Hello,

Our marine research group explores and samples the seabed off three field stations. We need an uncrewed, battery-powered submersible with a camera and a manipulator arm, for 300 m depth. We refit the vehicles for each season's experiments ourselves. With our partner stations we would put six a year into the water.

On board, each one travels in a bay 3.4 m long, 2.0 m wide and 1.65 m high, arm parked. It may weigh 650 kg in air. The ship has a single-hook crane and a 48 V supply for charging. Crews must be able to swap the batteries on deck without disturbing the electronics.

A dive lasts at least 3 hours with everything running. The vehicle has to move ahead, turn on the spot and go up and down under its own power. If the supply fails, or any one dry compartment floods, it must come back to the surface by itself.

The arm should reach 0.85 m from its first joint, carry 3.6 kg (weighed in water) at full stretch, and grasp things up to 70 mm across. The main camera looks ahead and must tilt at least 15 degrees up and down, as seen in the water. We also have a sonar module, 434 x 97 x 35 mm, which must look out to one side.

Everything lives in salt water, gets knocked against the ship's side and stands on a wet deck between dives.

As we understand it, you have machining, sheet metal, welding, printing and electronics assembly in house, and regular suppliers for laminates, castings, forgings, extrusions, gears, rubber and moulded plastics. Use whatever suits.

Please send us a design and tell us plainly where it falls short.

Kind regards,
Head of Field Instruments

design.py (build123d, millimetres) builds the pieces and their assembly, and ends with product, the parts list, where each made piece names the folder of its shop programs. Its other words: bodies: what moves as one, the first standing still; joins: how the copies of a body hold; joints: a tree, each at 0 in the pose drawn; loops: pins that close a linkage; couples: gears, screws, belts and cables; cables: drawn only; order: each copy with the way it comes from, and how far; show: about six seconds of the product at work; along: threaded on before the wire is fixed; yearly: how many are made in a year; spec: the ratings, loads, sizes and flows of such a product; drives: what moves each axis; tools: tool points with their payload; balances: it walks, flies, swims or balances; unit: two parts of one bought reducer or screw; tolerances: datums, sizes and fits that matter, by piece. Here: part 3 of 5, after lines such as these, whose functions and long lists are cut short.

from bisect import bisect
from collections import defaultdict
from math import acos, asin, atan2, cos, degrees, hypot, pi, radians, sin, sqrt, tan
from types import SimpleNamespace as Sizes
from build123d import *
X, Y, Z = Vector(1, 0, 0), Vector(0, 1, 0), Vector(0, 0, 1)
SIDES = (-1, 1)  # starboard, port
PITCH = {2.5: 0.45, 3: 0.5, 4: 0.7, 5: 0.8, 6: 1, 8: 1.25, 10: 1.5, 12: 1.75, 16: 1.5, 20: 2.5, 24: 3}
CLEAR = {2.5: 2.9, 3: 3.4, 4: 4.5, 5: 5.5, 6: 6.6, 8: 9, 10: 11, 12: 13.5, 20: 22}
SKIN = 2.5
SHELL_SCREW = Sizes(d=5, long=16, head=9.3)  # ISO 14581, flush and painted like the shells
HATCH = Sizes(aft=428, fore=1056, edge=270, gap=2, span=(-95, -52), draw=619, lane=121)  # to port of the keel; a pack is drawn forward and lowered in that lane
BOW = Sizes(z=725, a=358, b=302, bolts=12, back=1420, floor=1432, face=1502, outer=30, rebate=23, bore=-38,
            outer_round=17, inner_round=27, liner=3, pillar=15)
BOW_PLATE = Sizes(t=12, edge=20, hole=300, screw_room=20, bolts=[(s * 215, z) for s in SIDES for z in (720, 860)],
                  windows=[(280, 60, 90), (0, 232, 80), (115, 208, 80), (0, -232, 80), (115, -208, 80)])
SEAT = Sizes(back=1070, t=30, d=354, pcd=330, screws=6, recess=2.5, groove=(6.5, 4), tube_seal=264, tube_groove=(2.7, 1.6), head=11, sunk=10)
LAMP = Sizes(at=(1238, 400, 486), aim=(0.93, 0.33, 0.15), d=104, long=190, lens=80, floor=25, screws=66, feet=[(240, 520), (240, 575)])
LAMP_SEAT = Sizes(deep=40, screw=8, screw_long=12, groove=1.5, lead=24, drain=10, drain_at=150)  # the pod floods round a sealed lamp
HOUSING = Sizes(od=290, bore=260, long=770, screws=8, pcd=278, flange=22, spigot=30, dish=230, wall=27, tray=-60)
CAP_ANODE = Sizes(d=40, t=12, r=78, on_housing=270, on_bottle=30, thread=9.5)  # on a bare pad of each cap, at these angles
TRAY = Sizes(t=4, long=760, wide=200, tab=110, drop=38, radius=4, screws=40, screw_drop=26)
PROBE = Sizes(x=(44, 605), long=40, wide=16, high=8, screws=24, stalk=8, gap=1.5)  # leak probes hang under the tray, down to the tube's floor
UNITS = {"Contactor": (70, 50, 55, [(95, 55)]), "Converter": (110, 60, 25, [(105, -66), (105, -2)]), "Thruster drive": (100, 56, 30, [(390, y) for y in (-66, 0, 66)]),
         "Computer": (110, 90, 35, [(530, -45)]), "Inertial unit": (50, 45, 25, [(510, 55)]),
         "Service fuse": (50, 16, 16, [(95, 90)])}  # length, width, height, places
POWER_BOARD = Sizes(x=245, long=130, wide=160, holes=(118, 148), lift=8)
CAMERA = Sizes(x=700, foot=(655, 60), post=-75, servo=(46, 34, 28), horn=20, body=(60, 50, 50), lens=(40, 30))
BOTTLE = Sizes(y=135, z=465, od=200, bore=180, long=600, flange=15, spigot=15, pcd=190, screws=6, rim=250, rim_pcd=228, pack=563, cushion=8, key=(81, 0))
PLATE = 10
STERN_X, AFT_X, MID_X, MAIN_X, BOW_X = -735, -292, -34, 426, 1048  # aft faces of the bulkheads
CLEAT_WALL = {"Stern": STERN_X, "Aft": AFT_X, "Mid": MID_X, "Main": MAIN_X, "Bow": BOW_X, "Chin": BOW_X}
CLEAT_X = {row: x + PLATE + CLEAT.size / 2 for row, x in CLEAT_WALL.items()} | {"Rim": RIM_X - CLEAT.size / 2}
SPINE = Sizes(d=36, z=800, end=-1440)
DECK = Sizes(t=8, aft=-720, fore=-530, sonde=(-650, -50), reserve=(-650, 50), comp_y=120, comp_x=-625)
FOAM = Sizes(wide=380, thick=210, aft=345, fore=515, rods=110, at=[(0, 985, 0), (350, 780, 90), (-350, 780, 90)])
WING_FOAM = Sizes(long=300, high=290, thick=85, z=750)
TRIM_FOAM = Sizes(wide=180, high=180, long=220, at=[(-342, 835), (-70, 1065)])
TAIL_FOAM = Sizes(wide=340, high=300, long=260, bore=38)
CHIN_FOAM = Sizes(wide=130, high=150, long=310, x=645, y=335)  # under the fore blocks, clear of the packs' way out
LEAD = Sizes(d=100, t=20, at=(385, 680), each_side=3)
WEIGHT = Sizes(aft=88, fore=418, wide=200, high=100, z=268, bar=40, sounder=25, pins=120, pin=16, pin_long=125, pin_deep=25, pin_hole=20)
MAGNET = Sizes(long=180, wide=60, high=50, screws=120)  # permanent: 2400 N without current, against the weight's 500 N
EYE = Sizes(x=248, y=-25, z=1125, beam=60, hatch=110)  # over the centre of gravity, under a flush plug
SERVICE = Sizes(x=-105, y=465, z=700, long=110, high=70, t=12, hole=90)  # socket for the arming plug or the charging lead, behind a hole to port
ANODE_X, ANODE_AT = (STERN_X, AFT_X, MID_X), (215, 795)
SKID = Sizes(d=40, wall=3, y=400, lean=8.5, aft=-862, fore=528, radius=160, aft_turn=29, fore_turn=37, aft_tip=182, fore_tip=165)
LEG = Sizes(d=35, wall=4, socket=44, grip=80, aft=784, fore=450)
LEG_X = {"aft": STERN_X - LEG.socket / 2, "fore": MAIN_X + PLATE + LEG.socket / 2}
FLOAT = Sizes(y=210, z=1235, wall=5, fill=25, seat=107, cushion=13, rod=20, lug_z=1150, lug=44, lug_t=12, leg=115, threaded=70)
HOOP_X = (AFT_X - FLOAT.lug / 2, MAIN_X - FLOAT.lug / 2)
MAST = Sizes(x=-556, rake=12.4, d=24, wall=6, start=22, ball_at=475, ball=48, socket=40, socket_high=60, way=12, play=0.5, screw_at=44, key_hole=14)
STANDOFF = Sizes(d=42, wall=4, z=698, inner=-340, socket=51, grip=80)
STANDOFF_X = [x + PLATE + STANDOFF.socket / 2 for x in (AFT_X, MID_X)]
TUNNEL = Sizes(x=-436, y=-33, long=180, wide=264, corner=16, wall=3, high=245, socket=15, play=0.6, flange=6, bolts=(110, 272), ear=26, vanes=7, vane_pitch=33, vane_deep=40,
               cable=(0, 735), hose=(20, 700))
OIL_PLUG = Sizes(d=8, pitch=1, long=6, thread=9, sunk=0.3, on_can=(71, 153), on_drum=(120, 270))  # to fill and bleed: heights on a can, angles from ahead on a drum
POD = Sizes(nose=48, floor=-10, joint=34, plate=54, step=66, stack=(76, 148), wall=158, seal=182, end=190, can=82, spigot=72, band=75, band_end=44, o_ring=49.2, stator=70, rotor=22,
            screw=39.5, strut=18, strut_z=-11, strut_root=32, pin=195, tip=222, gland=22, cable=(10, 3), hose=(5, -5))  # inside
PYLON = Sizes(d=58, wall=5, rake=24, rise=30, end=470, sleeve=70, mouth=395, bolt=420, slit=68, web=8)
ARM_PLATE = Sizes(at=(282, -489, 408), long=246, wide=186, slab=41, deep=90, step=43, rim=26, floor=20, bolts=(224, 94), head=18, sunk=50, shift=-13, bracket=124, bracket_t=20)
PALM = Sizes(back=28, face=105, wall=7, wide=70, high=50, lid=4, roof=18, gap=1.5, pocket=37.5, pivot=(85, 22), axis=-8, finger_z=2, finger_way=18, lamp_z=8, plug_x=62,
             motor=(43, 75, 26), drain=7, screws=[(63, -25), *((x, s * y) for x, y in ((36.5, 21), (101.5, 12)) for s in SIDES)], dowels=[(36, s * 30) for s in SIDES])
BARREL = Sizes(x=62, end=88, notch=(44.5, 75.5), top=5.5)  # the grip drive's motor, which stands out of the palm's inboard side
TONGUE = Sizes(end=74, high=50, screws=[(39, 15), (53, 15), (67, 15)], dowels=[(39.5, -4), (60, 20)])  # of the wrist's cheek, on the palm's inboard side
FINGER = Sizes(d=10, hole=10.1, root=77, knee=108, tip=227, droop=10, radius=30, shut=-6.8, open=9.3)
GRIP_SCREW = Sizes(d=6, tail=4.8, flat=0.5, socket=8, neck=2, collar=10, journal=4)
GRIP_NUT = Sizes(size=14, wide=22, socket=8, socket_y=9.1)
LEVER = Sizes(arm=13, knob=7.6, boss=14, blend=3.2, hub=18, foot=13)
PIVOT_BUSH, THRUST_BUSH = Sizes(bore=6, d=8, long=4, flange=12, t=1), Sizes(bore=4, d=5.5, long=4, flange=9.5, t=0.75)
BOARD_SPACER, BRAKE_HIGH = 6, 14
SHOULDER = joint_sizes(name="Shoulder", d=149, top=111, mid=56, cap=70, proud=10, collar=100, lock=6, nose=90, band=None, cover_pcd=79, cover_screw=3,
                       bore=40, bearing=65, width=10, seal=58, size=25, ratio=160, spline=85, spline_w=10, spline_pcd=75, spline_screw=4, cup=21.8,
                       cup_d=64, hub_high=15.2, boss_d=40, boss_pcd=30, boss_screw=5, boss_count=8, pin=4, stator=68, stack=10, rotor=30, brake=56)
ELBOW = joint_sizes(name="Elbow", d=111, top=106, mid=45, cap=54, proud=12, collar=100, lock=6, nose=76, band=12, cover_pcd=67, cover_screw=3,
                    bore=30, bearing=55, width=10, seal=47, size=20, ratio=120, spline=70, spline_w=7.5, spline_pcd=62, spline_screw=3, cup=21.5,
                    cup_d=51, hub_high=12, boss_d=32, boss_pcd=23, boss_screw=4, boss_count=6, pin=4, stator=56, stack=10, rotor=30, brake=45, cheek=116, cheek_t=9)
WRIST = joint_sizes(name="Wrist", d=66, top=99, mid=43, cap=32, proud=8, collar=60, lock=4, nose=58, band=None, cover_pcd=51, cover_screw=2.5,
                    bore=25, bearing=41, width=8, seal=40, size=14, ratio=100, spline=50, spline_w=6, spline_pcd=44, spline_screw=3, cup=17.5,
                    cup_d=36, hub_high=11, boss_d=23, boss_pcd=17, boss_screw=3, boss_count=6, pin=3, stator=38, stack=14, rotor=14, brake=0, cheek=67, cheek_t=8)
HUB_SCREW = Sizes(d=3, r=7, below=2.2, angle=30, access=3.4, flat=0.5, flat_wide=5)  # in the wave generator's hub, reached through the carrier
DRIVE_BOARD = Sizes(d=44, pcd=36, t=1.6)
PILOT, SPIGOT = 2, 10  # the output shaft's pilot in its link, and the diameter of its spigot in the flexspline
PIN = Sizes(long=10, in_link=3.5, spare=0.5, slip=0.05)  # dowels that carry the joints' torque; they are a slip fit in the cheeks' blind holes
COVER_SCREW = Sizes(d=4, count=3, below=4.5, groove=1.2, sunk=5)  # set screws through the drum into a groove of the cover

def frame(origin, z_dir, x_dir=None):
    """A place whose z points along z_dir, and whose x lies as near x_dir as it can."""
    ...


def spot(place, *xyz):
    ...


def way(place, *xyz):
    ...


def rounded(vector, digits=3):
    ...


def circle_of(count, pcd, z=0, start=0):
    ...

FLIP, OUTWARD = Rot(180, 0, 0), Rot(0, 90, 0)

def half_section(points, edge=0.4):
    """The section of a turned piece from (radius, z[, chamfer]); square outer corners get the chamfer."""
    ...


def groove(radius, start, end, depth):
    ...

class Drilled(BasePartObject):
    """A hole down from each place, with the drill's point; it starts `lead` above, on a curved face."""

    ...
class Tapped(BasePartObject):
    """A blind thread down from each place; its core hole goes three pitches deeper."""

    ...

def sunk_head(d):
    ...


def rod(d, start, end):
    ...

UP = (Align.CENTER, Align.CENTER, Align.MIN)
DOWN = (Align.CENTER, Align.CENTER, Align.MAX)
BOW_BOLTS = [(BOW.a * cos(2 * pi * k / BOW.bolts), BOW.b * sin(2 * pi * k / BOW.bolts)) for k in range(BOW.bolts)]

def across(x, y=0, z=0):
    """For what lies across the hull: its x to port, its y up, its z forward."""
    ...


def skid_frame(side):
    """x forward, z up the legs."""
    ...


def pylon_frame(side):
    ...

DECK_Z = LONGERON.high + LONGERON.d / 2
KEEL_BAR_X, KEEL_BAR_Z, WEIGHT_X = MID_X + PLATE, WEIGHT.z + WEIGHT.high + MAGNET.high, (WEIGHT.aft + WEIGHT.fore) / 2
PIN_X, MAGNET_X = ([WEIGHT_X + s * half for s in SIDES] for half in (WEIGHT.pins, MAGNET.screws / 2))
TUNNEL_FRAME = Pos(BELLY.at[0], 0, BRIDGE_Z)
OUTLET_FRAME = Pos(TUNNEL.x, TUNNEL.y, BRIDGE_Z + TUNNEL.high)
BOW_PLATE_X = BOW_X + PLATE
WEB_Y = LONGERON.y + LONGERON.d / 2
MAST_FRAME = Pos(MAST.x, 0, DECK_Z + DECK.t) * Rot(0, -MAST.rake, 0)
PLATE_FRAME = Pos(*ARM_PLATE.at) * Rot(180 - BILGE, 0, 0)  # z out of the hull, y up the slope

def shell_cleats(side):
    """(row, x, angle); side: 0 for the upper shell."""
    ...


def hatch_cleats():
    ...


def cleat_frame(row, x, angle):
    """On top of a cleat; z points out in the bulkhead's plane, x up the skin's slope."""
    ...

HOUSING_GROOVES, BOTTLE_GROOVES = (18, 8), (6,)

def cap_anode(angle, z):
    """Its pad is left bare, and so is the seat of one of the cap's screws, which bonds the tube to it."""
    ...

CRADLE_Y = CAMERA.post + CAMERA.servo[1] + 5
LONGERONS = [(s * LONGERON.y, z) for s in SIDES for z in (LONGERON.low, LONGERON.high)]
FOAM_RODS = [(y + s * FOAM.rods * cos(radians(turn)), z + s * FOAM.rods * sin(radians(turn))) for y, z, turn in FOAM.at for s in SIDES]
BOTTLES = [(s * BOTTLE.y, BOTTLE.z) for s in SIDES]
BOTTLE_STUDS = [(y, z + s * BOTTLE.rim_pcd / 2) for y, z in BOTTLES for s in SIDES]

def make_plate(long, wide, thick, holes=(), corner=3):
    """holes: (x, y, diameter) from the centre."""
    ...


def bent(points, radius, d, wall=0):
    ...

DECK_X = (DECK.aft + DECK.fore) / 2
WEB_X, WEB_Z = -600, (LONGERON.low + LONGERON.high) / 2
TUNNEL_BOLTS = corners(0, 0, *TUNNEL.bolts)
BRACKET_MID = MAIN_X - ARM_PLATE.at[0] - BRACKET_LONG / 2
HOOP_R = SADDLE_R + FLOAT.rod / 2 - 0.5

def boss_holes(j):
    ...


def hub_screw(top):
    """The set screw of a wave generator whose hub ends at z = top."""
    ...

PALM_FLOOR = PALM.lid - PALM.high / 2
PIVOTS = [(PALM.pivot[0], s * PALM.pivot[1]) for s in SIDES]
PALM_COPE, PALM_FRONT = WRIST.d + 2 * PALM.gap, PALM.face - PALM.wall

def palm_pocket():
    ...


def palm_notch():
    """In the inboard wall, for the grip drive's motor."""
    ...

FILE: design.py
def make_palm():
    """About the wrist's axis; open below for the gripper's drive. It floods and drains freely: the oil ends at its plug."""
    pocket, notch = palm_pocket(), palm_notch()
    with BuildPart() as p:
        with Locations(((PALM.back + PALM.face) / 2, 0, PALM_FLOOR)):
            Box(PALM.face - PALM.back, PALM.wide, PALM.high - PALM.lid, align=UP)
        extrude(pocket.moved(Pos(0, 0, PALM_FLOOR)), PALM.roof - PALM_FLOOR, dir=Z, mode=Mode.SUBTRACT)
        extrude(notch.moved(Pos(0, 0, PALM_FLOOR)), BARREL.top - PALM_FLOOR, dir=Z, mode=Mode.SUBTRACT)
        with Locations([(x, y, PALM.roof) for x, y in PIVOTS]):
            Cylinder(PIVOT_BUSH.d / 2, PIVOT_BUSH.long + 1, align=UP, mode=Mode.SUBTRACT)
        with Locations([Pos(x, y, PALM_FLOOR) * FLIP for x, y in PALM.screws]):
            Tapped(3, 8)
        with Locations([Pos(x, y, PALM_FLOOR) * FLIP for x, y in PALM.dowels]):
            Drilled(3, PIN.long - PALM.lid + PIN.spare)
        for d, y, z in ((16, 0, PALM.lamp_z), (THRUST_BUSH.d, 0, PALM.axis), *((PALM.finger_way, y, PALM.finger_z) for _, y in PIVOTS)):
            with Locations(Pos(PALM.face, y, z) * OUTWARD):
                Drilled(d, PALM.wall + 2)
        with Locations((PALM.plug_x, 0, PALM.high / 2)):
            Drilled(10, 10)
        with Locations([frame((x, PALM.wide / 2, z), Y) for x, z in TONGUE.screws]):
            Tapped(5, 10)
        with Locations([frame((x, PALM.wide / 2, z), Y) for x, z in TONGUE.dowels]):
            Drilled(4, PIN.long / 2 + PIN.spare)
        add(rod(PALM_COPE, (0, -50, 0), (0, 50, 0)), mode=Mode.SUBTRACT)
    return p.part


LID_X = (PALM.back + PALM.face) / 2
MOTOR_SCREWS = (PALM.motor[0] + 8, PALM.motor[1] - 8)


def make_palm_lid():
    holes = [(x, y, d) for d, places in ((CLEAR[3], PALM.screws), (CLEAR[3], [(x, 0) for x in MOTOR_SCREWS]), (3, PALM.dowels), (PIVOT_BUSH.d, PIVOTS)) for x, y in places]
    return make_plate(PALM.face - PALM.back, PALM.wide, PALM.lid, [(x - LID_X, y, d) for x, y, d in [*holes, (PALM.pivot[0], 0, PALM.drain)]], 1)


NUT_TRAVEL = [round(LEVER.arm * sin(radians(angle)), 2) for angle in (FINGER.shut, FINGER.open)]
# Along the grip screw, from between the fingers' pivots: its tail's end, its thread's ends and its collar, which stops the nut when the fingers are open
SCREW_COLLAR = GRIP_NUT.size / 2 + NUT_TRAVEL[1]
SCREW_TAIL = PALM.motor[1] - PALM.pivot[0] - GRIP_SCREW.socket
SCREW_THREAD = (SCREW_TAIL + GRIP_SCREW.socket + 1, SCREW_COLLAR - GRIP_SCREW.neck)


def make_grip_screw():
    """M6; its flatted tail sits in the gear motor, and its collar thrusts on the bush in the palm's front wall."""
    g, (start, end), front = GRIP_SCREW, SCREW_THREAD, PALM_FRONT - THRUST_BUSH.t - PALM.pivot[0]
    journal, tip = THRUST_BUSH.bore / 2 - 0.02, front + g.journal
    with BuildPart() as p:
        revolve(half_section([(0, SCREW_TAIL), (g.tail / 2, SCREW_TAIL), (g.tail / 2, start), (g.d / 2, start + 0.6), *groove(g.d / 2, end, SCREW_COLLAR, 0.7)[:3],
                              (g.collar / 2, SCREW_COLLAR), (g.collar / 2, front), (journal, front), (journal, tip), (0, tip)], 0.3), Axis.Z)
        with Locations((g.tail / 2, 0, SCREW_TAIL)):
            Box(2 * g.flat, g.tail, g.socket + 0.5, align=UP, mode=Mode.SUBTRACT)
    return p.part


def make_grip_nut():
    """About the screw's axis x; each lever's knob sits in one of its sockets."""
    n = GRIP_NUT
    with BuildPart() as p:
        with BuildSketch():
            Rectangle(n.size, n.wide)
            with GridLocations(0, 2 * n.socket_y, 1, 2):
                Circle(n.socket / 2, mode=Mode.SUBTRACT)
        extrude(amount=n.size / 2, both=True)
        with Locations(OUTWARD):
            Cylinder(GRIP_SCREW.d / 2, 2 * n.size, mode=Mode.SUBTRACT)
    return p.part


def lever_outline():
    """Boss and knob in plan, with a waist between them."""
    near, far = LEVER.boss / 2 + LEVER.blend, LEVER.knob / 2 + LEVER.blend
    x = (near ** 2 - far ** 2 + LEVER.arm ** 2) / (2 * LEVER.arm)
    centre, knob = Vector(x, sqrt(near ** 2 - x ** 2)), Vector(LEVER.arm, 0)
    root, neck, waist = centre * (LEVER.boss / 2 / near), knob + (centre - knob) * (LEVER.knob / 2 / far), centre - Y * LEVER.blend
    other = lambda point: Vector(point.X, -point.Y)
    arcs = [(root, waist, neck), (neck, knob + X * LEVER.knob / 2, other(neck)), (other(neck), other(waist), other(root)), (other(root), X * -LEVER.boss / 2, root)]
    return Face(Wire([Edge.make_three_point_arc(*points) for points in arcs]))


LEVER_LOW, LEVER_TOP = (PALM.axis + s * GRIP_NUT.size / 2 for s in SIDES)
LEVER_CUT = LEVER_TOP + 0.5


def lever_blank():
    pin, disc, low, high = PIVOT_BUSH.bore / 2 - 0.025, LEVER.arm + LEVER.knob / 2 + 0.5, PALM_FLOOR + PIVOT_BUSH.t + 0.1, PALM.roof - PIVOT_BUSH.t - 0.1
    return [(0, low - PIVOT_BUSH.long), (pin, low - PIVOT_BUSH.long), (pin, low), (LEVER.foot / 2, low), (LEVER.foot / 2, LEVER_LOW), (disc, LEVER_LOW, 0), (disc, LEVER_TOP, 0),
            (LEVER.hub / 2, LEVER_TOP), (LEVER.hub / 2, high), (pin, high), (pin, high + PIVOT_BUSH.long), (0, high + PIVOT_BUSH.long)]


def make_lever():
    """A finger's pivot, with an arm along x that the nut moves."""
    waste = Face(Wire.make_circle(2 * LEVER.arm), [lever_outline().outer_wire()])
    with BuildPart() as p:
        revolve(half_section(lever_blank()), Axis.Z)
        extrude(waste.moved(Pos(0, 0, LEVER_CUT)), PALM.high, dir=-Z, mode=Mode.SUBTRACT)
        with Locations(Pos(0, 0, PALM.finger_z) * Rot(90, 0, 0)):
            Cylinder(FINGER.hole / 2, 2 * LEVER.hub, mode=Mode.SUBTRACT)
    return p.part


def finger_corners():
    """From its pivot."""
    x = PALM.pivot[0]
    return [Vector(FINGER.root - x, 0, 0), Vector(FINGER.knee - x, 0, 0), Vector(FINGER.tip - x, 0, -(FINGER.tip - FINGER.knee) * tan(radians(FINGER.droop)))]


def make_finger():
    return bent(finger_corners(), FINGER.radius, FINGER.d)


# ---------------------------------------------------------------- bought parts
def make_ring(bore, outside, high, edge=0):
    return make_round([(bore / 2, 0), (outside / 2, 0), (outside / 2, high), (bore / 2, high)], edge)


def make_round(points, edge=0, holes=()):
    """holes: (count, circle, diameter, first angle)"""
    with BuildPart() as p:
        revolve(half_section(points, edge), Axis.Z)
        for count, pcd, d, start in holes:
            with PolarLocations(pcd / 2, count, start):
                Cylinder(d / 2, 400, mode=Mode.SUBTRACT)
    return p.part


HEADS = {2.5: (4.5, 2), 3: (5.5, 2.5), 4: (7, 3), 5: (8.5, 4), 6: (10, 5), 8: (13, 6), 10: (16, 8), 12: (18, 10)}  # diameter, key
WASHERS = {6: (6.4, 12, 1.6), 8: (8.4, 16, 1.6), 10: (10.5, 20, 2)}  # bore, outside, thickness
NUTS = {4: (7, 3.2), 6: (10, 5.2), 10: (16, 8.4), 12: (18, 10.8), 20: (30, 18)}  # across flats, height


def make_screw(d, long, sunk=False, cone=None):
    (head, key), cone = HEADS[d], cone or sunk_head(d)
    top = [(cone / 2, 0), (d / 2, (d - cone) / 2)] if sunk else [(head / 2, d, d / 10), (head / 2, 0), (d / 2, 0)]
    with BuildPart() as p:
        revolve(half_section([(0, top[0][1]), *top, (d / 2, -long, d / 10), (0, -long)], 0), Axis.Z)
        with BuildSketch(Plane.XY.offset(top[0][1])):
            RegularPolygon(key * (0.8 if sunk else 1) / 2, 6, major_radius=False)
        extrude(amount=-d / 2, mode=Mode.SUBTRACT)
    return p.part


def make_set_screw(d, long):
    with BuildPart() as p:
        revolve(half_section([(0, 0), (d / 2, 0), (d / 2, -long, 0.12 * d), (0, -long)], 0), Axis.Z)
        with BuildSketch():
            RegularPolygon(d / 4, 6, major_radius=False)
        extrude(amount=-0.39 * long, mode=Mode.SUBTRACT)
    return p.part


def make_nut(d):
    with BuildPart() as p:
        with BuildSketch():
            RegularPolygon(NUTS[d][0] / 2, 6, major_radius=False)
            Circle(d / 2, mode=Mode.SUBTRACT)
        extrude(amount=NUTS[d][1])
    return p.part


def make_o_ring(bore, cord):
    with BuildPart() as p:
        Torus((bore + cord) / 2, cord / 2)
    return p.part


def make_shaft_seal(d, outside):
    return make_round([(d / 2 + 1, 0), (outside / 2, 0), (outside / 2, 7), (outside / 2 - 1.5, 7), (outside / 2 - 1.5, 2), (d / 2 + 2, 2), (d / 2 + 2, 6), (d / 2, 6), (d / 2, 4)])


def make_unit(name):
    long, wide, high, _ = UNITS[name]
    return make_block(long, wide, high, [s * (long / 2 - 8) for s in SIDES])


def make_sonde(d, high):
    """A round unit with an M8 hole in its base."""
    return make_round([(4, 0), (d / 2, 0), (d / 2, high, 1), (0, high), (0, 14), (4, 14)])


def make_block(long, wide, high, taps=(), d=4, corner=2):
    """A closed unit standing on z = 0, with tapped holes in its base at these x."""
    with BuildPart() as p:
        with BuildSketch():
            RectangleRounded(long, wide, corner)
        extrude(amount=high)
        for x in taps:
            add(rod(d, (x, 0, 0), (x, 0, min(2.5 * d, high - 1))), mode=Mode.SUBTRACT)
    return p.part


def make_stator(outside, gap, stack, ends):
    """The stack starts on z = 0; the windings stand out at both ends."""
    r, w = outside / 2, outside / 2 - (3 if ends > 3 else 1.8)
    return make_round([(gap / 2, 0), (gap / 2 + 1, 0), (gap / 2 + 1, -ends), (w, -ends), (w, 0), (r, 0), (r, stack), (w, stack), (w, stack + ends), (gap / 2 + 1, stack + ends), (gap / 2 + 1, stack), (gap / 2, stack)])


def gap_of(j):
    return j.rotor + 9


def make_flexspline(j):
    r, top = j.cup_d / 2, j.cup + j.spline_w
    return make_round([(SPIGOT / 2, 0), (j.boss_d / 2, 0), (j.boss_d / 2, 2.2), (r, 2.2), (r, top), (r - 0.8, top), (r - 0.8, 3), (SPIGOT / 2, 3)], holes=boss_holes(j))


def make_circular_spline(j):
    return make_round([(j.cup_d / 2 + 0.1, 0), (j.spline / 2, 0), (j.spline / 2, j.spline_w), (j.cup_d / 2 + 0.1, j.spline_w)], 0.3,
                      [(6, j.spline_pcd, CLEAR[j.spline_screw], 0), (2, j.spline_pcd, j.pin, 30)])


def make_wave_generator(j):
    r = j.cup_d / 2 - 0.9
    with BuildPart() as p:
        revolve(half_section([(4.01, 0), (r, 0), (r, j.spline_w), (HUB_SCREW.r, j.spline_w), (HUB_SCREW.r, j.hub_high), (4.01, j.hub_high)], 0), Axis.Z)
        with Locations(hub_screw(j.hub_high)):
            Hole(HUB_SCREW.d / 2, HUB_SCREW.r)
    return p.part


def make_brake_body(j):
    return make_round([(15, 0), (j.brake / 2, 0), (j.brake / 2, BRAKE_HIGH), (6, BRAKE_HIGH), (6, 3.6), (15, 3.6)], holes=[(3, DRIVE_BOARD.pcd, CLEAR[2.5], 90)])


def make_connector():
    """Bulkhead connector with its cable's plug on it."""
    return make_round([(0, -16), (8, -16), (8, 0), (12.5, 0), (12.5, 14), (10.5, 14), (10.5, 36), (7.5, 48), (0, 48)])


BARB = Sizes(z=30, long=22)


def make_arm_connector():
    """Its plug is the end of the arm's oil-filled hose, and has a barb for the compensator's."""
    with BuildPart() as p:
        add(make_connector())
        add(rod(POD.hose[0], (0, 0, BARB.z), (BARB.long, 0, BARB.z)))
    return p.part


def make_bow_lamp():
    """Its body has a groove for the pod's set screw."""
    d, s = LAMP.lens - 0.1, LAMP_SEAT
    with BuildPart() as p:
        add(make_lamp(d, 14, d, s.deep))
        with BuildSketch(Plane.XY.offset(-s.deep / 2)):
            Circle(d)
            Circle(LAMP.lens / 2 - s.groove, mode=Mode.SUBTRACT)
        extrude(amount=s.screw / 2 + 0.1, both=True, mode=Mode.SUBTRACT)
    return p.part


def make_cap_plug():
    """Right-angle connector with two cable outlets."""
    return make_round([(0, -3), (5, -3), (5, 0), (8, 0), (8, 14, 3), (0, 14)])


def make_lamp(d, rise, body, deep):
    """A potted LED behind a domed lens, its rim on z = 0."""
    with BuildPart() as p:
        with BuildSketch(Plane.XZ):
            with BuildLine():
                Polyline(*dict.fromkeys([(0, rise), (0, -deep), (body / 2, -deep), (body / 2, 0), (d / 2, 0)]))
                TangentArc((0, rise), (d / 2, 0), tangent=(1, 0))
            make_face()
        revolve(axis=Axis.Z)
    return p.part


def make_skid_plug():
    shank = SKID.d / 2 - SKID.wall + 0.4
    return make_round([(1.5, -16), (shank, -16, 1), (shank, 0), (SKID.d / 2, 0), (SKID.d / 2, 2, 0.8), (1.5, 2)])


def make_pack():
    with BuildPart() as p:
        Cylinder(BOTTLE.bore / 2 - 0.5, BOTTLE.pack, align=UP)
        with Locations(BOTTLE.key):
            Cylinder(4.3, 14, align=UP, mode=Mode.SUBTRACT)
    return p.part


def make_potting():
    """Seals a thruster's cable and oil hose into its nose."""
    with BuildPart() as p:
        Cylinder(POD.gland / 2 - 0.03, 20, align=UP)
        for d, x in (POD.cable, POD.hose):
            with Locations((x, 0, 0)):
                Cylinder(d / 2, 20, align=UP, mode=Mode.SUBTRACT)
    return p.part


def make_aerial():
    with BuildPart() as p:
        Sphere(MAST.ball / 2)
        Cylinder(MAST.d / 2 + 0.05, MAST.ball, align=DOWN, mode=Mode.SUBTRACT)
    return p.part


def make_eye_bolt():
    with BuildPart() as p:
        Cylinder(12, 36, align=DOWN)
        Cylinder(25, 12, align=UP)
        with Locations((0, 0, 45)):
            Torus(35, 10, rotation=(90, 0, 0))
    return p.part


OIL_TAPS = Sizes(x=40, drop=124, fill=14)


def make_compensator():
    """Spring-loaded oil reservoir hung under the deck, with its fill coupling and two outlets below."""
    with BuildPart() as p:
        Box(150, 40, 16, align=DOWN)
        add(rod(100, (-90, 0, -62), (90, 0, -62)))
        add([rod(d, (x, 0, -62), (x, 0, -OIL_TAPS.drop)) for x, d in ((0, OIL_TAPS.fill), *((s * OIL_TAPS.x, POD.hose[0]) for s in SIDES))])
        with GridLocations(120, 0, 2, 1):
            Hole(4, 14)
    return p.part


def make_servo_case():
    """About the tilt axis."""
    long, wide, high = CAMERA.servo
    with BuildPart() as p:
        with Locations((-11, CAMERA.post + wide / 2, 0)):
            Box(long, wide, high)
        add([rod(3, (x, CAMERA.post, 0), (x, CAMERA.post + 8, 0)) for x in (-28, 6)], mode=Mode.SUBTRACT)
        add(rod(8.1, (0, CRADLE_Y - 11, 0), (0, CRADLE_Y, 0)), mode=Mode.SUBTRACT)
    return p.part


def make_servo_horn():
    return make_round([(0, -10.9), (4, -10.9), (4, -4.9), (CAMERA.horn / 2, -4.9), (CAMERA.horn / 2, 0), (0, 0)], holes=[(2, 14, 3, 0)])


def make_camera():
    with BuildPart() as p:
        Box(*CAMERA.body)
        add(rod(CAMERA.lens[0], (0, 0, 0), (CAMERA.body[0] / 2 + CAMERA.lens[1], 0, 0)))
        add([rod(4, (x, 0, -CAMERA.body[2] / 2), (x, 0, 8 - CAMERA.body[2] / 2)) for x in (-10, 10)], mode=Mode.SUBTRACT)
    return p.part


def make_grip_motor():
    """In the palm's frame: the angle gear's head in the pocket, and motor, drive and diaphragm in the barrel."""
    start, end, size = PALM.motor
    with BuildPart() as p:
        with Locations(((start + end) / 2, 0, PALM.axis)):
            Box(end - start, size, size)
        chamfer(p.edges().filter_by(Axis.X), 3)
        add(rod(size - 0.4, (BARREL.x, 0, PALM.axis), (BARREL.x, BARREL.end, PALM.axis)))
        add([rod(3, (x, 0, PALM_FLOOR), (x, 0, PALM_FLOOR + 6)) for x in MOTOR_SCREWS], mode=Mode.SUBTRACT)
        add(rod(8.1, (end - GRIP_SCREW.socket - 2, 0, PALM.axis), (end, 0, PALM.axis)), mode=Mode.SUBTRACT)
    return p.part


def make_grip_shaft():
    """Hollow, in the grip screw's frame, with its flat toward x."""
    g = GRIP_SCREW
    with BuildPart() as p:
        with Locations((0, 0, SCREW_TAIL - 1.9)):
            Cylinder(4, g.socket + 1.9, align=UP)
        with BuildSketch(Plane.XY.offset(SCREW_TAIL - 0.3)):
            Circle(g.tail / 2 + 0.02)
            with Locations((g.tail / 2 - g.flat + 0.02, 0)):
                Rectangle(g.tail, g.tail, align=(Align.MIN, Align.CENTER), mode=Mode.SUBTRACT)
        extrude(amount=2 * g.socket, mode=Mode.SUBTRACT)
    return p.part


def make_flanged_bush(b):
    """Its flange seats on z = 0."""
    return make_round([(b.bore / 2, b.t - b.long), (b.d / 2, b.t - b.long, 0.3), (b.d / 2, 0), (b.flange / 2, 0), (b.flange / 2, b.t), (b.bore / 2, b.t)])

def make_leak_probe():
    """Stands on z = 0, with its electrodes at the stalk's end."""
    with BuildPart() as p:
        add(make_block(PROBE.long, PROBE.wide, PROBE.high, [s * PROBE.screws / 2 for s in SIDES]))
        Cylinder(PROBE.stalk / 2, HOUSING.bore / 2 + HOUSING.tray - TRAY.t - PROBE.gap, align=UP)
    return p.part


def make_flush_plug(d, thick=4, holes=()):
    return make_round([(0.8, -thick), (d / 2 + 0.2, -thick), (d / 2 + 0.2, 0), (0.8, 0)], holes=holes)


def make_foam_block(long):
    return make_plate(FOAM.wide, FOAM.thick, long, [(s * FOAM.rods, 0, 14) for s in SIDES], 15)


# ---------------------------------------------------------------- what is made and what is bought
AL, SHEET_AL, STEEL, NYLON, EPDM = "aluminium 6061-T6", "aluminium 5052-H32", "stainless steel 316", "PA12", "rubber EPDM"
TEAL, WHITE, DARK, BRIGHT, AMBER = "#045d66 paint", "#f2f1ed paint", "#252b35 paint", "#b4c8c8 aluminium", "#ffdf96 plastic"
BLACK = "black anodised aluminium"
PIECES = {}


def made(material, finish, *names, **more):
    for name in names:
        PIECES[name] = {"folder": name.lower().replace(" ", "_"), "material": material, "finish": finish, **more}


def bought(name, what, material=None, finish=None, grams=None, threads=None):
    PIECES[name] = {k: v for k, v in dict(bought=what, material=material, finish=finish, grams=grams, threads=threads).items() if v}


def thread(d, start, end, male=False, pitch=None):
    return {"male": male, "d": d, "pitch": pitch or PITCH[d], "from": list(start), "to": list(end)}


made(SHEET_AL, WHITE, "Upper shell")
made(SHEET_AL, TEAL, "Starboard shell", "Port shell", "Battery hatch")
made(SHEET_AL, "#4a515c paint", "Bore liner")
made(SHEET_AL, "aluminium", "Tray")
made(EPDM, "#20262e rubber", "Seam strip", "Window gasket", "Housing liner", "Bottle liner", "Saddle cushion", "Pack cushion")
made(EPDM, "#f2f1ed rubber", "Hoop cushion")
made(NYLON, TEAL, "Tail cap", "Starboard stay pad", "Port stay pad")
made(NYLON, "#f2f1ed plastic", "Tunnel", "Tunnel outlet")
made(NYLON, "grey plastic", "Stay block", "Starboard lamp bracket", "Port lamp bracket", "Camera mount", "Camera cradle")
made(NYLON, "#8a9494 plastic", "Starboard propeller", "Port propeller", "Belly propeller")
made("HDPE", "#045d66 plastic", "Starboard duct", "Port duct", "Belly duct")
made("HDPE", "#f2f1ed plastic", "Float")
made("aluminium A356", BRIGHT, "Bow ring")
made("acrylic", "#030c16 plastic", "Bow pane")
made("acrylic", "clear", "Window")
made(AL, TEAL, "Stern bulkhead", "Aft bulkhead", "Mid bulkhead", "Main bulkhead", "Bow frame", "Longeron", "Spine", "Deck", "Bridge", "Pylon web", "Pylon sleeve",
     "Leg socket", "Standoff socket", "Hoop lug", "Lifting beam", "Service plate", "Keel bar", "Arm bracket", "Gusset", "Skid", "Pylon", "Lamp pod", "Sonar box", "Box end",
     "Arm plate", "Beam", "Elbow cheek", "Wrist cheek", "Mast socket", "Bow plate", "Bow rim", "Tunnel collar", *(f"{row} cleat" for row in CLEAT_X))
made(AL, BRIGHT, "Aft leg", "Fore leg", "Stay", "Standoff", "Stub", "Stub flange", "Shoulder hub", "Side rod", "Stern nose", "Belly nose")
made(AL, WHITE, "Upper arm bar", "Elbow yoke", "Forearm")
made(AL, BLACK, "Housing tube", "Rear cap", "Bottle tube", "Bottle front cap", "Bottle rear cap", "Motor can", "Window seat", "Window clamp")
made(AL, DARK, "Stern strut", "Belly strut", "Palm", "Palm lid")
made(AL, "aluminium", "Bearing plate", "Pillar", "Pane spacer")
made(STEEL, BRIGHT, "Mast", "Finger", "Lock fork")
made(STEEL, BRIGHT, "Hoop", threads=[thread(20, (s * HOOP_R, -FLOAT.leg, 0), (s * HOOP_R, FLOAT.threaded - FLOAT.leg, 0), True) for s in SIDES])
made(STEEL, "stainless steel", "Thruster shaft", "Motor shaft", "Wrist motor shaft", "Finger lever", "Guide pin")
made(STEEL, "stainless steel", "Grip screw", threads=[thread(GRIP_SCREW.d, *((0, 0, z) for z in SCREW_THREAD), True)])
made("phosphor bronze", "bronze", "Grip nut", threads=[thread(GRIP_SCREW.d, *((s * GRIP_NUT.size / 2, 0, 0) for s in SIDES))])
made("mild steel S235", DARK, "Drop weight")
made("FR4", "green", "Drive board", "Power board")

for j in (SHOULDER, ELBOW, WRIST):
    made(AL, TEAL, f"{j.name} drum", f"{j.name} cover", f"{j.name} seal cover")
    made(AL, BRIGHT, f"{j.name} cap")
    made(AL, "aluminium", f"{j.name} carrier", f"{j.name} end plate")
    made(STEEL, "stainless steel", f"{j.name} output shaft", f"{j.name} clamp disc", f"{j.name} encoder rod")
    rated, grams = {25: (87, 420), 20: (52, 280), 14: (10, 90)}[j.size]  # at 2000 rpm; slower, as here, size 14 carries 14 N m
    hub = [thread(HUB_SCREW.d, *(rounded(spot(hub_screw(j.hub_high), 0, 0, z)) for z in (0, -3)))]
    for part, share, threads in (("circular spline", 0.5, None), ("flexspline", 0.2, None), ("wave generator", 0.3, hub)):
        bought(f"{j.name} {part}", f"strain wave reducer, high-torque cup set {j.size}, {j.ratio} to 1, {rated} N m, with dowel holes", "alloy steel", "bright steel", grams * share, threads)
    torque, *weights = {68: (0.7, 175, 36), 56: (0.45, 105, 36), 38: (0.18, 63, 27)}[j.stator]
    for part, grams, look in zip(("stator", "rotor"), weights, ("copper", "nickel")):
        bought(f"{j.name} {part}", f"frameless torque motor {j.stator} x {j.stack}, bore {j.rotor}, 24 V, {torque} N m, Hall sensors", "steel", look, grams)
    grams = {65: 150, 55: 120, 41: 50}[j.bearing]
    for part, share in (("outer ring", 0.6), ("inner ring", 0.4)):
        bought(f"{j.name} bearing {part}", f"crossed roller bearing {j.bore} x {j.bearing} x {j.width}", "bearing steel", "ground steel", grams * share)
    bought(f"{j.name} seal", f"rotary shaft seal {j.land} x {j.seal} x 7, type A, nbr", "rubber", "black rubber", 8)

for size in (688, 6202):
    for part in ("outer", "inner"):
        bought(f"Bearing {size} {part} ring", f"BEARING {size}")
for j, torque, grams in ((SHOULDER, 1.3, 190), (ELBOW, 0.6, 120)):
    for part, look, weight in (("body", "zinc steel", grams), ("disc", "black", 10)):
        bought(f"{j.name} brake {part}", f"spring-applied brake for running in oil, {torque} N m, 24 V 6 W, {j.brake} x {BRAKE_HIGH}", "steel", look, weight)
bought("Lead bush", "insulating bush 2.8 x 4 x 4", "PTFE", "white plastic", 0.1)
bought("Rod bush", "guide bush 3.1 x 4 x 5", "PTFE", "white plastic", 0.1)
bought("Encoder magnet", "MAGNET 6x1.5")
bought("Board spacer", "spacer sleeve 2.7 x 4.5 x 6", "brass", "brass", 0.4)
bought("Power board spacer", "spacer sleeve 4.3 x 8 x 8", "PA6", "white plastic", 0.4)
PLUG_THREAD = [thread(10, (0, 0, -3), (0, 0, 0), True, 1)]
bought("Cap plug", "right-angle underwater connector M10, oil-filled, 6 poles 24 V 10 A, two outlets", "rubber", "#20262e rubber", 15, PLUG_THREAD)
bought("Palm plug", "right-angle potted penetrator M10 that closes an oil hose, 6 poles 24 V, moulded leads", "rubber", "#20262e rubber", 15, PLUG_THREAD)
# Whatever screws into the housing or a bottle has a body of the same metal
for name, what in (("Connector", "underwater bulkhead connector M16 with plug, 8 poles 25 A"), ("Arm connector", "underwater bulkhead connector M16, 8 poles 25 A, with oil-filled plug and hose barb"),
                   ("Depth sensor", "pressure and temperature sensor M16, 40 bar, 5 V"), ("Arming plug", "underwater service socket M16, 8 poles 25 A, with arming plug"),
                   ("Relief valve", "pressure relief valve M16, 0.7 bar"), ("Vacuum port", "vacuum test port M16 with sealing plug")):
    bought(name, f"{what}, hard-anodised body", AL, BLACK, 55, [thread(16, (0, 0, -16), (0, 0, 0), True)])
bought("Oil plug", "taper sealing plug M8 x 1, 6 long, with hexagon socket", STEEL, TEAL, 2, [thread(OIL_PLUG.d, (0, 0, -OIL_PLUG.long), (0, 0, 0), True, OIL_PLUG.pitch)])
bought("Lamp set screw", f"ISO4026 M{LAMP_SEAT.screw}x{LAMP_SEAT.screw_long}", STEEL)
for j in (SHOULDER, ELBOW, WRIST):
    bought(f"Cover screw M{COVER_SCREW.d}x{j.lock}", f"ISO4026 M{COVER_SCREW.d}x{j.lock}", STEEL, TEAL)
for part, grams, look in (("stator", 1500, "copper"), ("rotor", 450, "nickel")):
    bought(f"Thruster {part}", "frameless torque motor 70 x 72, bore 22, 48 V, 5 N m, Hall sensors", "steel", look, grams)
bought("Thruster seal", "rotary shaft seal 15 x 26 x 7, type A, nbr", "rubber", "black rubber", 5)
bought("Mast set screw", "ISO4026 M8x10", STEEL)
bought("Hub set screw", "ISO4026 M3x3", STEEL)
bought("Potting", "polyurethane potting resin, poured", "resin", "black plastic", 7)
bought("Drive pin", "ISO2338 5x30", STEEL)
bought("Dowel", "ISO2338 8x24", STEEL)
for d in (3, 4):
    bought(f"Dowel {d}x{PIN.long}", f"ISO2338 {d}x{PIN.long}", STEEL)
for name, look in (("Upper shell screw", WHITE), ("Lower shell screw", TEAL)):
    bought(name, "countersunk screw ISO 14581 M5 x 16, head painted", STEEL, look, 2.6, [thread(SHELL_SCREW.d, (0, 0, -SHELL_SCREW.long), (0, 0, -SKIN), True)])
bought("Arm plate plug", "flush hole plug 18, vented", "rubber", TEAL, 1)
bought("Duct plug", "flush hole plug 14, vented", "rubber", TEAL, 1)
bought("Skid plug", "vented end plug for tube 40 x 3", "rubber", TEAL, 12)
bought("Pad screw", "TAPPING 4.8x25", STEEL)
bought("Battery pack", "lithium-ion pack 48 V 2.5 kWh with 60 A fuse, protection, balancing, thermistor and blind-mating plug", "lithium cells", "blue plastic", 22000)
for name, (what, grams) in {"Contactor": ("contactor 100 A, 48 V coil with economiser", 430), "Converter": ("DC-DC converter 48 V to 24 V 300 W", 450),
                            "Thruster drive": ("brushless motor drive 48 V 20 A, CAN", 260), "Computer": ("vehicle computer 24 V 15 W with watchdog, CAN and camera input", 400),
                            "Inertial unit": ("inertial unit with gyroscope, accelerometer and compass, 5 V", 70),
                            "Service fuse": ("fuse holder with fuse 15 A 58 V", 20)}.items():
    long, _, high, _ = UNITS[name]
    bought(name, what, "aluminium", "black plastic", grams, [thread(4, (s * (long / 2 - 8), 0, 0), (s * (long / 2 - 8), 0, min(10, high - 1))) for s in SIDES])
bought("Leak probe", "leak probe on a stalk, 5 V", "PA6", "black plastic", 10, [thread(4, (s * PROBE.screws / 2, 0, 0), (s * PROBE.screws / 2, 0, PROBE.high - 1)) for s in SIDES])
SERVO = "bus servo 24 V 2 W, 1.5 N m, with output bearing"
bought("Tilt servo case", SERVO, "aluminium", "black plastic", 70, [thread(3, (x, CAMERA.post, 0), (x, CAMERA.post + 8, 0)) for x in (-28, 6)])
bought("Tilt servo horn", SERVO, "aluminium", "aluminium", 5, [thread(3, (s * 7, 0, -4.9), (s * 7, 0, 0)) for s in SIDES])
bought("Camera", "low-light colour camera with lens, 24 V 4 W", "aluminium", "black plastic", 260, [thread(4, (x, 0, -25), (x, 0, -17)) for x in (-10, 10)])
GRIP_MOTOR = "sealed underwater brushless right-angle gear motor 26 x 101, 24 V 15 W, 2 N m, with its own oil and diaphragm, hollow shaft, CAN drive and encoder"
bought("Grip motor case", GRIP_MOTOR, STEEL, DARK, 260, [thread(3, (x, 0, PALM_FLOOR), (x, 0, PALM_FLOOR + 6)) for x in MOTOR_SCREWS])
bought("Grip motor shaft", GRIP_MOTOR, STEEL, "stainless steel", 3)
for name, b in (("Pivot bush", PIVOT_BUSH), ("Thrust bush", THRUST_BUSH)):
    bought(name, f"flanged plain bush {b.bore} x {b.d} x {b.long}, flange {b.flange}, plastic", "filled pa6 with solid lubricant", "dark grey plastic", 0.2)
bought("Bow lamp", "sealed underwater LED lamp 80 for 600 m, 24 V 40 W, with moulded lead and plug", "acrylic", AMBER, 380)
bought("Hand lamp", "potted underwater camera 26 inside an LED ring lamp, 24 V 3 W, video on one pair", "acrylic", AMBER, 10)
bought("Beacon", "potted LED strobe 24 V 3 W", "acrylic", AMBER, 75)
bought("Sonar transducer", "side-scan sonar module, potted, 24 V 8 W", "polyurethane", "#27313b plastic", 2200)
bought("Sonar lamp", "potted LED status lamp 24 V 0.5 W", "acrylic", AMBER, 12)
bought("Aerial", "potted radio and satellite aerial 48 with LED strobe under a smoked dome, 24 V 3 W", "polyurethane", "#20262e plastic", 70)
bought("Acoustic modem", "acoustic modem and positioning beacon 24 V 10 W", "acetal", "black plastic", 900, [thread(8, (0, 0, 0), (0, 0, 14))])
bought("Emergency battery", "underwater backup battery 24 V 60 Wh with changeover, release timer and depth switch, four outlets", "acetal", "black plastic", 800, [thread(8, (0, 0, 0), (0, 0, 14))])
bought("Altimeter", "echo sounder 24 V 2 W", "acetal", "black plastic", 350, [thread(8, (0, 0, 0), (0, 0, 14))])
bought("Ballast magnet", f"permanent holding magnet {MAGNET.long} x {MAGNET.wide} x {MAGNET.high}, 2400 N without current, potted, with two release coils 24 V 30 W and a Hall sensor",
       "steel", "nickel", 3800, [thread(8, (s * MAGNET.screws / 2, 0, 0), (s * MAGNET.screws / 2, 0, 20)) for s in SIDES])
bought("Compensator", "spring-loaded oil compensator 0.8 l with level sensor, fill coupling and two hose barbs, filled", "acetal", "black plastic", 1700, [thread(8, (x, 0, -14), (x, 0, 0)) for x in (-60, 60)])
for name, a, b, c in (("Aft", FOAM.wide, FOAM.thick, FOAM.aft), ("Fore", FOAM.wide, FOAM.thick, FOAM.fore),
                      ("Wing", WING_FOAM.long, WING_FOAM.high, WING_FOAM.thick), ("Trim", TRIM_FOAM.wide, TRIM_FOAM.high, TRIM_FOAM.long),
                      ("Tail", TAIL_FOAM.wide, TAIL_FOAM.high, TAIL_FOAM.long), ("Chin", CHIN_FOAM.wide, CHIN_FOAM.high, CHIN_FOAM.long)):
    bought(f"{name} foam block", f"closed-cell PVC buoyancy foam block {a} x {b} x {c}, 0.32 g/cm3, for 450 m", "PVC", "yellow plastic", round(a * b * c * 0.32e-3, -2))
for name, grams in (("Float", 15600), ("Starboard duct", 4800), ("Port duct", 4800), ("Belly duct", 2650), ("Sonar", 3300)):
    bought(f"{name} core", "two-part closed-cell polyurethane resin, poured, 0.40 g/cm3, crushes at 100 bar", "resin", "yellow plastic", grams)
bought("Trim lead", "lead trim weight 100 x 20, coated", "lead", "grey paint", 1760)
bought("Lock grommet", "rubber sleeve grommet 9.6 x 20 x 44", "rubber", "#20262e rubber", 12)
bought("Eye plug", "flush hole plug 110 with two finger holes", "rubber", "#f2f1ed rubber", 70)
FOAM_ROD = FOAM.aft + PLATE + FOAM.fore + 40
bought("Foam rod", f"ROD M12x{FOAM_ROD}", STEEL)
bought("Foam washer", "large washer 13 x 44 x 4", "stainless steel 316", "stainless steel", 43)
bought("Lifting eye", "eye bolt DIN 580 M24, 1800 kg", "stainless steel 316", "stainless steel", 870, [thread(24, (0, 0, -36), (0, 0, 0), True)])
bought("Arm cable grommet", "rubber grommet 14 x 22", "rubber", "#20262e rubber", 6)
bought("Sonar grommet", "rubber grommet 8 x 22", "rubber", "#20262e rubber", 4)
bought("Anode", "zinc disc anode 70 x 15", "zinc", "zinc", 400)  # each lies on a pad that is masked from the paint
bought("Cap anode", f"zinc disc anode {CAP_ANODE.d} x {CAP_ANODE.t}", "zinc", "zinc", 105)

# ---------------------------------------------------------------- places, joins and order of assembly
PLACES, BODIES, JOINS, ORDER = defaultdict(list), defaultdict(list, hull=[]), [], []
STEPS = [ORDER]


def listed(what):
    return list(what) if isinstance(what, (list, tuple)) else [what]


def put(name, place, body="hull", **joins):
    """Adds a copy; joins: kind of join and the copies that it is joined to."""
    PLACES[name].append(place)
    copy = f"{name}-{len(PLACES[name])}"
    BODIES[body].append(copy)
    join(copy, **joins)
    return copy


def join(copy, **joins):
    JOINS.extend([copy, other, kind] for kind, others in joins.items() for other in listed(others))


def step(copies, *moves):
    """The next step; its moves lead from the copies' place outward."""
    entry = {"put": listed(copies)}
    if len(moves) == 1:
        entry.update({"from": rounded(moves[0].normalized(), 6), "travel": round(moves[0].length, 1)})
    elif moves:
        entry["path"] = [rounded(m) for m in moves]
    STEPS[-1].append(entry)


def fit(name, places, *moves, body="hull", **joins):
    """Adds copies and puts them in as the next step."""
    copies = [put(name, place, body, **joins) for place in listed(places)]
    step(copies, *moves)
    return copies if isinstance(places, list) else copies[0]


def pour(name, place, **joins):
    copy = put(name, place, **joins)
    STEPS[-1].append({"put": [copy], "in_place": "poured"})
    return copy


def begin():
    STEPS.append([])


def finish(group):
    ORDER.append({"group": group, "steps": STEPS.pop()})
    return "@" + group


def screws(d, long, places, *then, body="hull", sunk=False, name=None):
    name = name or f"{'Countersunk screw' if sunk else 'Screw'} M{d}x{long}"
    bought(name, f"{'ISO10642' if sunk else 'ISO4762'} M{d}x{long}", STEEL, DARK if name == "Ring bolt" else None)
    ways = defaultdict(list)
    for place in listed(places):
        ways[tuple(rounded(way(place, 0, 0, long + d + 2)))].append(place)
    for move, same in ways.items():
        fit(name, same, Vector(move), *then, body=body)


def washers(d, places, *then, body="hull"):
    """Spreads a screw's load on a plastic piece. Returns the places on top of the washers."""
    bought(f"Washer M{d}", f"ISO7089 M{d}", STEEL)
    places = listed(places)
    fit(f"Washer M{d}", places, way(places[0], 0, 0, 2.5 * d), *then, body=body)
    return [place * Pos(0, 0, WASHERS[d][2]) for place in places]


def nuts(d, places, travel, *then):
    bought(f"Nut M{d}", f"ISO4032 M{d}", STEEL)
    for place in listed(places):
        fit(f"Nut M{d}", place, way(place, 0, 0, travel), *then)


def bolt(d, long, head, grip, screw_way=(), nut_way=()):
    """A screw with its nut, through `grip`."""
    screws(d, long, head, *screw_way)
    nuts(d, head * Pos(0, 0, -grip) * FLIP, long - grip + 3, *nut_way)


def o_ring(bore, cord, place, move, body="hull"):
    bought(f"O-ring {bore}x{cord}", f"ORING {bore}x{cord}")
    return fit(f"O-ring {bore}x{cord}", place, move, body=body)


def ball_bearing(size, place, move, body, rotor, seat=()):
    """Returns the outer and the inner ring."""
    rings = [put(f"Bearing {size} outer ring", place, body, press=seat), put(f"Bearing {size} inner ring", place, rotor)]
    step(rings, move)
    return rings


def weld_frame():
    main = fit("Main bulkhead", across(MAIN_X))
    tubes = fit("Longeron", [across(STERN_X, y, z) for y, z in LONGERONS], -X * 1200, weld=main)
    mid, aft, stern = (fit(name, across(x), -X * (x - STERN_X + 30), weld=tubes) for name, x in (("Mid bulkhead", MID_X), ("Aft bulkhead", AFT_X), ("Stern bulkhead", STERN_X)))
    bow = fit("Bow frame", across(BOW_X), X * 30, weld=tubes)
    fit("Spine", across(SPINE.end, 0, SPINE.z), -X * 30, weld=stern)
    fit("Keel bar", frame((KEEL_BAR_X, 0, KEEL_BAR_Z + WEIGHT.bar / 2), X, Z), -Z * 250, weld=[mid, main])
    deck = fit("Deck", Pos(DECK_X, 0, DECK_Z), Z * 300, weld=tubes[1::2])
    fit("Mast socket", MAST_FRAME, Z * 300, weld=deck)
    bridge = fit("Bridge", TUNNEL_FRAME * Pos(0, 0, -DECK.t), -Z * 400, weld=tubes[::2])
    fit("Tunnel collar", TUNNEL_FRAME * Pos(0, 0, -DECK.t) * FLIP, -Z * 400, weld=bridge)
    for side, pair in zip(SIDES, (tubes[:2], tubes[2:])):
        web = fit("Pylon web", frame((WEB_X, side * (WEB_Y + PYLON.web * (side > 0)), WEB_Z), -Y, X), Y * side * 400, weld=pair)
        fit("Pylon sleeve", pylon_frame(side), Y * side * 400, weld=web)
        for end, wall, turn in (("aft", stern, 180), ("fore", main, 0)):
            fit("Leg socket", skid_frame(side) * Pos(LEG_X[end], 0, getattr(LEG, end) - LEG.grip) * Rot(0, 0, turn), Y * side * 400, weld=wall)
    for x, wall in zip(STANDOFF_X, (aft, mid)):
        fit("Standoff socket", frame((x, STANDOFF.inner, STANDOFF.z), -Y, X), -Y * 300, weld=wall)
    for x, wall in zip(HOOP_X, (aft, main)):
        fit("Hoop lug", [Pos(x, FLOAT.y + s * HOOP_R, FLOAT.lug_z) for s in SIDES], Z * 200, weld=wall)
    fit("Lifting beam", frame((KEEL_BAR_X, EYE.y, EYE.z), X, Z), Z * 250, weld=[mid, main])
    fit("Service plate", frame((MID_X - SERVICE.long / 2, SERVICE.y - SERVICE.t, SERVICE.z), Y, X), Y * 150, weld=mid)
    under = PLATE_FRAME * Pos(0, ARM_PLATE.shift, -ARM_PLATE.deep - ARM_PLATE.bracket_t)
    bracket = fit("Arm bracket", under * Pos(BRACKET_MID, 0, 0), way(under, 0, 0, 300), weld=main)
    fit("Gusset", under * Pos(MAIN_X - ARM_PLATE.at[0], 0, 0) * Rot(-90, 0, 0), way(under, 0, 400, 0), weld=[bracket, main])
    walls = {STERN_X: stern, AFT_X: aft, MID_X: mid, MAIN_X: main, BOW_X: bow}
    for row, x in CLEAT_WALL.items():
        weld_cleats(row, walls[x])
    return walls


def weld_cleats(row, wall):
    for place in [cleat_frame(*cleat) for cleat in (*shell_cleats(0), *shell_cleats(-1), *shell_cleats(1), *hatch_cleats()) if cleat[0] == row]:
        fit(f"{row} cleat", place, way(place, 0, 0, 60), weld=wall)


def fit_tunnel():
    """Its lower length goes in from the side amidships, and aft through the bulkheads' windows."""
    tunnel = fit("Tunnel", TUNNEL_FRAME, Vector(0, 10, 45), X * 580, Y * 700)
    for x, y in TUNNEL_BOLTS:
        screws(6, 25, TUNNEL_FRAME * Pos(x, y, -DECK.t) * FLIP)
        aside = Vector(0, y / 4, 40), Y * 4 * y
        nuts(6, washers(6, TUNNEL_FRAME * Pos(x, y, TUNNEL.flange), *aside), 11, *aside)
    fit("Tunnel outlet", OUTLET_FRAME, Z * 400, glue=tunnel)


def fit_out_frame(walls):
    fit("Housing liner", across(MAIN_X, 0, BOW.z), X * 40, Z * 800, glue=walls[MAIN_X])
    for side, (y, z) in zip(SIDES, BOTTLES):
        fit("Bottle liner", across(MID_X, y, z), -X * 40, -Z * 400, glue=walls[MID_X])
    y, z = ANODE_AT
    for x in ANODE_X:
        for side in SIDES:
            fit("Anode", frame((x, side * y, z), -X), -X * 30, *[Y * side * 600] * (x != STERN_X))
            bolt(10, 40, frame((x - 15, side * y, z), -X), 15 + PLATE, nut_way=[-Y * side * 105] * (x == STERN_X))
    fit("Lifting eye", frame((EYE.x, EYE.y, EYE.z + EYE.beam / 2), Z, Y), Z * 200)
    fit("Arming plug", frame((SERVICE.x, SERVICE.y, SERVICE.z), Y), Y * 100)
    for side in SIDES:
        fit("Compensator", Pos(DECK.comp_x, side * DECK.comp_y, DECK_Z), -Z * 10, -Y * side * 110, -X * 5, -Z * 600)
        screws(8, 20, [Pos(DECK.comp_x + dx, side * DECK.comp_y, DECK_Z + DECK.t) for dx in (-60, 60)])
    for name, at in (("Acoustic modem", DECK.sonde), ("Emergency battery", DECK.reserve)):
        fit(name, Pos(*at, DECK_Z + DECK.t), Z * 200)
        screws(8, 20, Pos(*at, DECK_Z) * FLIP)
    for name, x, holes in (("Altimeter", WEIGHT.sounder, [WEIGHT.sounder]), ("Ballast magnet", WEIGHT_X, MAGNET_X)):
        fit(name, Pos(x, 0, KEEL_BAR_Z) * FLIP, -Z * 250)
        screws(8, 50, [Pos(at, 0, KEEL_BAR_Z + WEIGHT.bar) for at in holes])
    screws(10, 40, [frame((MAIN_X, y, z), -X) for y, z in BOTTLE_STUDS])  # tight in the bulkhead, as studs for the bottles' front caps
    fit("Guide pin", [Pos(x, 0, KEEL_BAR_Z + WEIGHT.pin_deep) for x in PIN_X], -Z * 250)
    screws(8, 30, [Pos(x, 0, KEEL_BAR_Z + WEIGHT.bar) for x in PIN_X])


def fit_foam():
    for y, z, turn in FOAM.at:
        out = Y * (y / abs(y) * 500) if y else Z * 400
        fit("Aft foam block", across(MAIN_X - FOAM.aft, y, z) * Rot(0, 0, turn), *([out] if y else [-X * 10, -Z * 190, -Y * 850]))
        fit("Fore foam block", across(MAIN_X + PLATE, y, z) * Rot(0, 0, turn), X * (30 if y else 70), out)
    aft, fore = MAIN_X - FOAM.aft, MAIN_X + PLATE + FOAM.fore
    fit("Foam rod", [across(fore + 20, y, z) for y, z in FOAM_RODS], X * 1100)
    for x, out in ((aft, -X), (fore, X)):
        fit("Foam washer", [frame((x, y, z), out) for y, z in FOAM_RODS], out * 24)
        nuts(12, [frame(Vector(x, y, z) + out * 4, out) for y, z in FOAM_RODS], 20)
    for x, block in ((MAIN_X - WING_FOAM.long / 2, "Aft foam block-3"), (MAIN_X + PLATE + WING_FOAM.long / 2, "Fore foam block-3")):
        fit("Wing foam block", frame((x, FOAM.at[2][0] - FOAM.thick / 2, WING_FOAM.z), -Y, X), *[X * 30] * (x > MAIN_X), -Y * 200, glue=block)
    for side, block in zip(SIDES, ("Fore foam block-3", "Fore foam block-2")):
        fit("Chin foam block", across(CHIN_FOAM.x, side * CHIN_FOAM.y, FOAM.at[1][1] - (FOAM.wide + CHIN_FOAM.high) / 2), -Z * 300, glue=block)
    for k in range(LEAD.each_side):
        for x, out in ((AFT_X, -X), (AFT_X + PLATE, X)):
            fit("Trim lead", frame(Vector(x, *LEAD.at) + out * k * LEAD.t, out), Y * 200)
    bolt(10, 140, frame((AFT_X - LEAD.each_side * LEAD.t, *LEAD.at), -X), 2 * LEAD.each_side * LEAD.t + PLATE)


def fit_cap_anode(place):
    fit("Cap anode", place, way(place, 0, 0, 20))
    screws(6, 20, place * Pos(0, 0, CAP_ANODE.t))


def build_bottle_cap(name, number, end, fitting):
    begin()
    cap = fit(name, end)
    if fitting == "Connector":
        fit("Dowel", end * Pos(*BOTTLE.key, -BOTTLE.spigot - 12), X * 20, press=cap)
    o_ring(176, 3, end * Pos(0, 0, -BOTTLE_GROOVES[0] - 2), way(end, 0, 0, -20))
    fit(fitting, end * Pos(0, 0, BOTTLE.flange + 3), way(end, 0, 0, 20))
    fit_cap_anode(end * cap_anode(CAP_ANODE.on_bottle, BOTTLE.flange + 3))
    return finish(f"{name.lower()} {number}")


def screw_bottle_cap(end):
    screws(5, 30, [end * at for at in circle_of(BOTTLE.screws, BOTTLE.pcd + 1, BOTTLE.flange + 3)])


def fit_bottle(number, y, z):
    """Empty and open at the front; it slides in from the bow."""
    back = across(MAIN_X + PLATE - BOTTLE.long, y, z)
    begin()
    fit("Bottle tube", back)
    step(build_bottle_cap("Bottle rear cap", number, back * FLIP, "Connector"), -X * 30)
    screw_bottle_cap(back * FLIP)
    step(finish(f"bottle {number}"), X * 1400)


def load_bottles():
    """Packs and front caps go in last, through the hatch, with everything else in place; the starboard ones first."""
    for number, (y, z) in enumerate(BOTTLES, 1):
        back = across(MAIN_X + PLATE - BOTTLE.long + BOTTLE.spigot, y, z)
        begin()
        pack = fit("Battery pack", back)
        fit("Pack cushion", back * Pos(0, 0, BOTTLE.pack), X * 40, glue=pack)
        step(finish(f"pack {number}"), X * HATCH.draw, Y * (HATCH.lane - y), -Z * 400)
    for number, (y, z) in enumerate(BOTTLES, 1):
        front, down = across(MAIN_X + PLATE, y, z), (X * 150, Vector(0, BOTTLE.y - y, -40), -Z * 400)
        step(build_bottle_cap("Bottle front cap", number, front, "Relief valve"), *down)
        for at in circle_of(BOTTLE.screws, BOTTLE.pcd + 1, BOTTLE.flange + 3):
            screws(5, 30, front * at, X * 60, Vector(0, BOTTLE.y, BOTTLE.z) - Vector(0, *tuple(spot(front * at, 0, 0, 0))[1:]), -Z * 400)
        for at in circle_of(2, BOTTLE.rim_pcd, BOTTLE.flange + 3, 90):
            nuts(10, front * at, 80, *down[1:])
    fit("Battery hatch", FLIP, -Z * 100)
    screw_shell("Lower shell screw", hatch_cleats())


HOUSING_FRAME = frame((SEAT.back, 0, BOW.z), -X, -Y)
CAP_FRAME = HOUSING_FRAME * Pos(0, 0, HOUSING.long)
TRAY_FRAME = Pos(spot(CAP_FRAME, 0, HOUSING.tray, HOUSING.flange - HOUSING.wall))
TILT_FRAME = TRAY_FRAME * Pos(CAMERA.x, 0, -HOUSING.tray)
BOARD_FRAME = TRAY_FRAME * Pos(POWER_BOARD.x, 0, POWER_BOARD.lift)


def fit_bow_plate():
    back = across(BOW_PLATE_X, 0, BOW.z)
    begin()
    fit("Bow plate", back)
    fit("Pillar", [back * Pos(y, z, BOW_PLATE.t) for y, z in BOW_BOLTS], X * 20)
    screws(10, 30, [back * Pos(y, z) * FLIP for y, z in BOW_BOLTS])
    step(finish("bow plate"), X * 60)
    for y, z in BOW_PLATE.bolts:
        bolt(12, 35, across(SEAT.back, y, z), BOW_PLATE.t + PLATE, nut_way=[Y * (y / abs(y) * 450)])
    for side, name in zip(SIDES, ("Starboard", "Port")):
        fit(f"{name} lamp bracket", Pos(), -X * 30, Y * side * 400)
        screws(8, 25, washers(8, [frame((BOW_PLATE_X - 12, side * y, z), -X) for y, z in LAMP.feet], -X * 50, Y * side * 400), -X * 30, Y * side * 400)
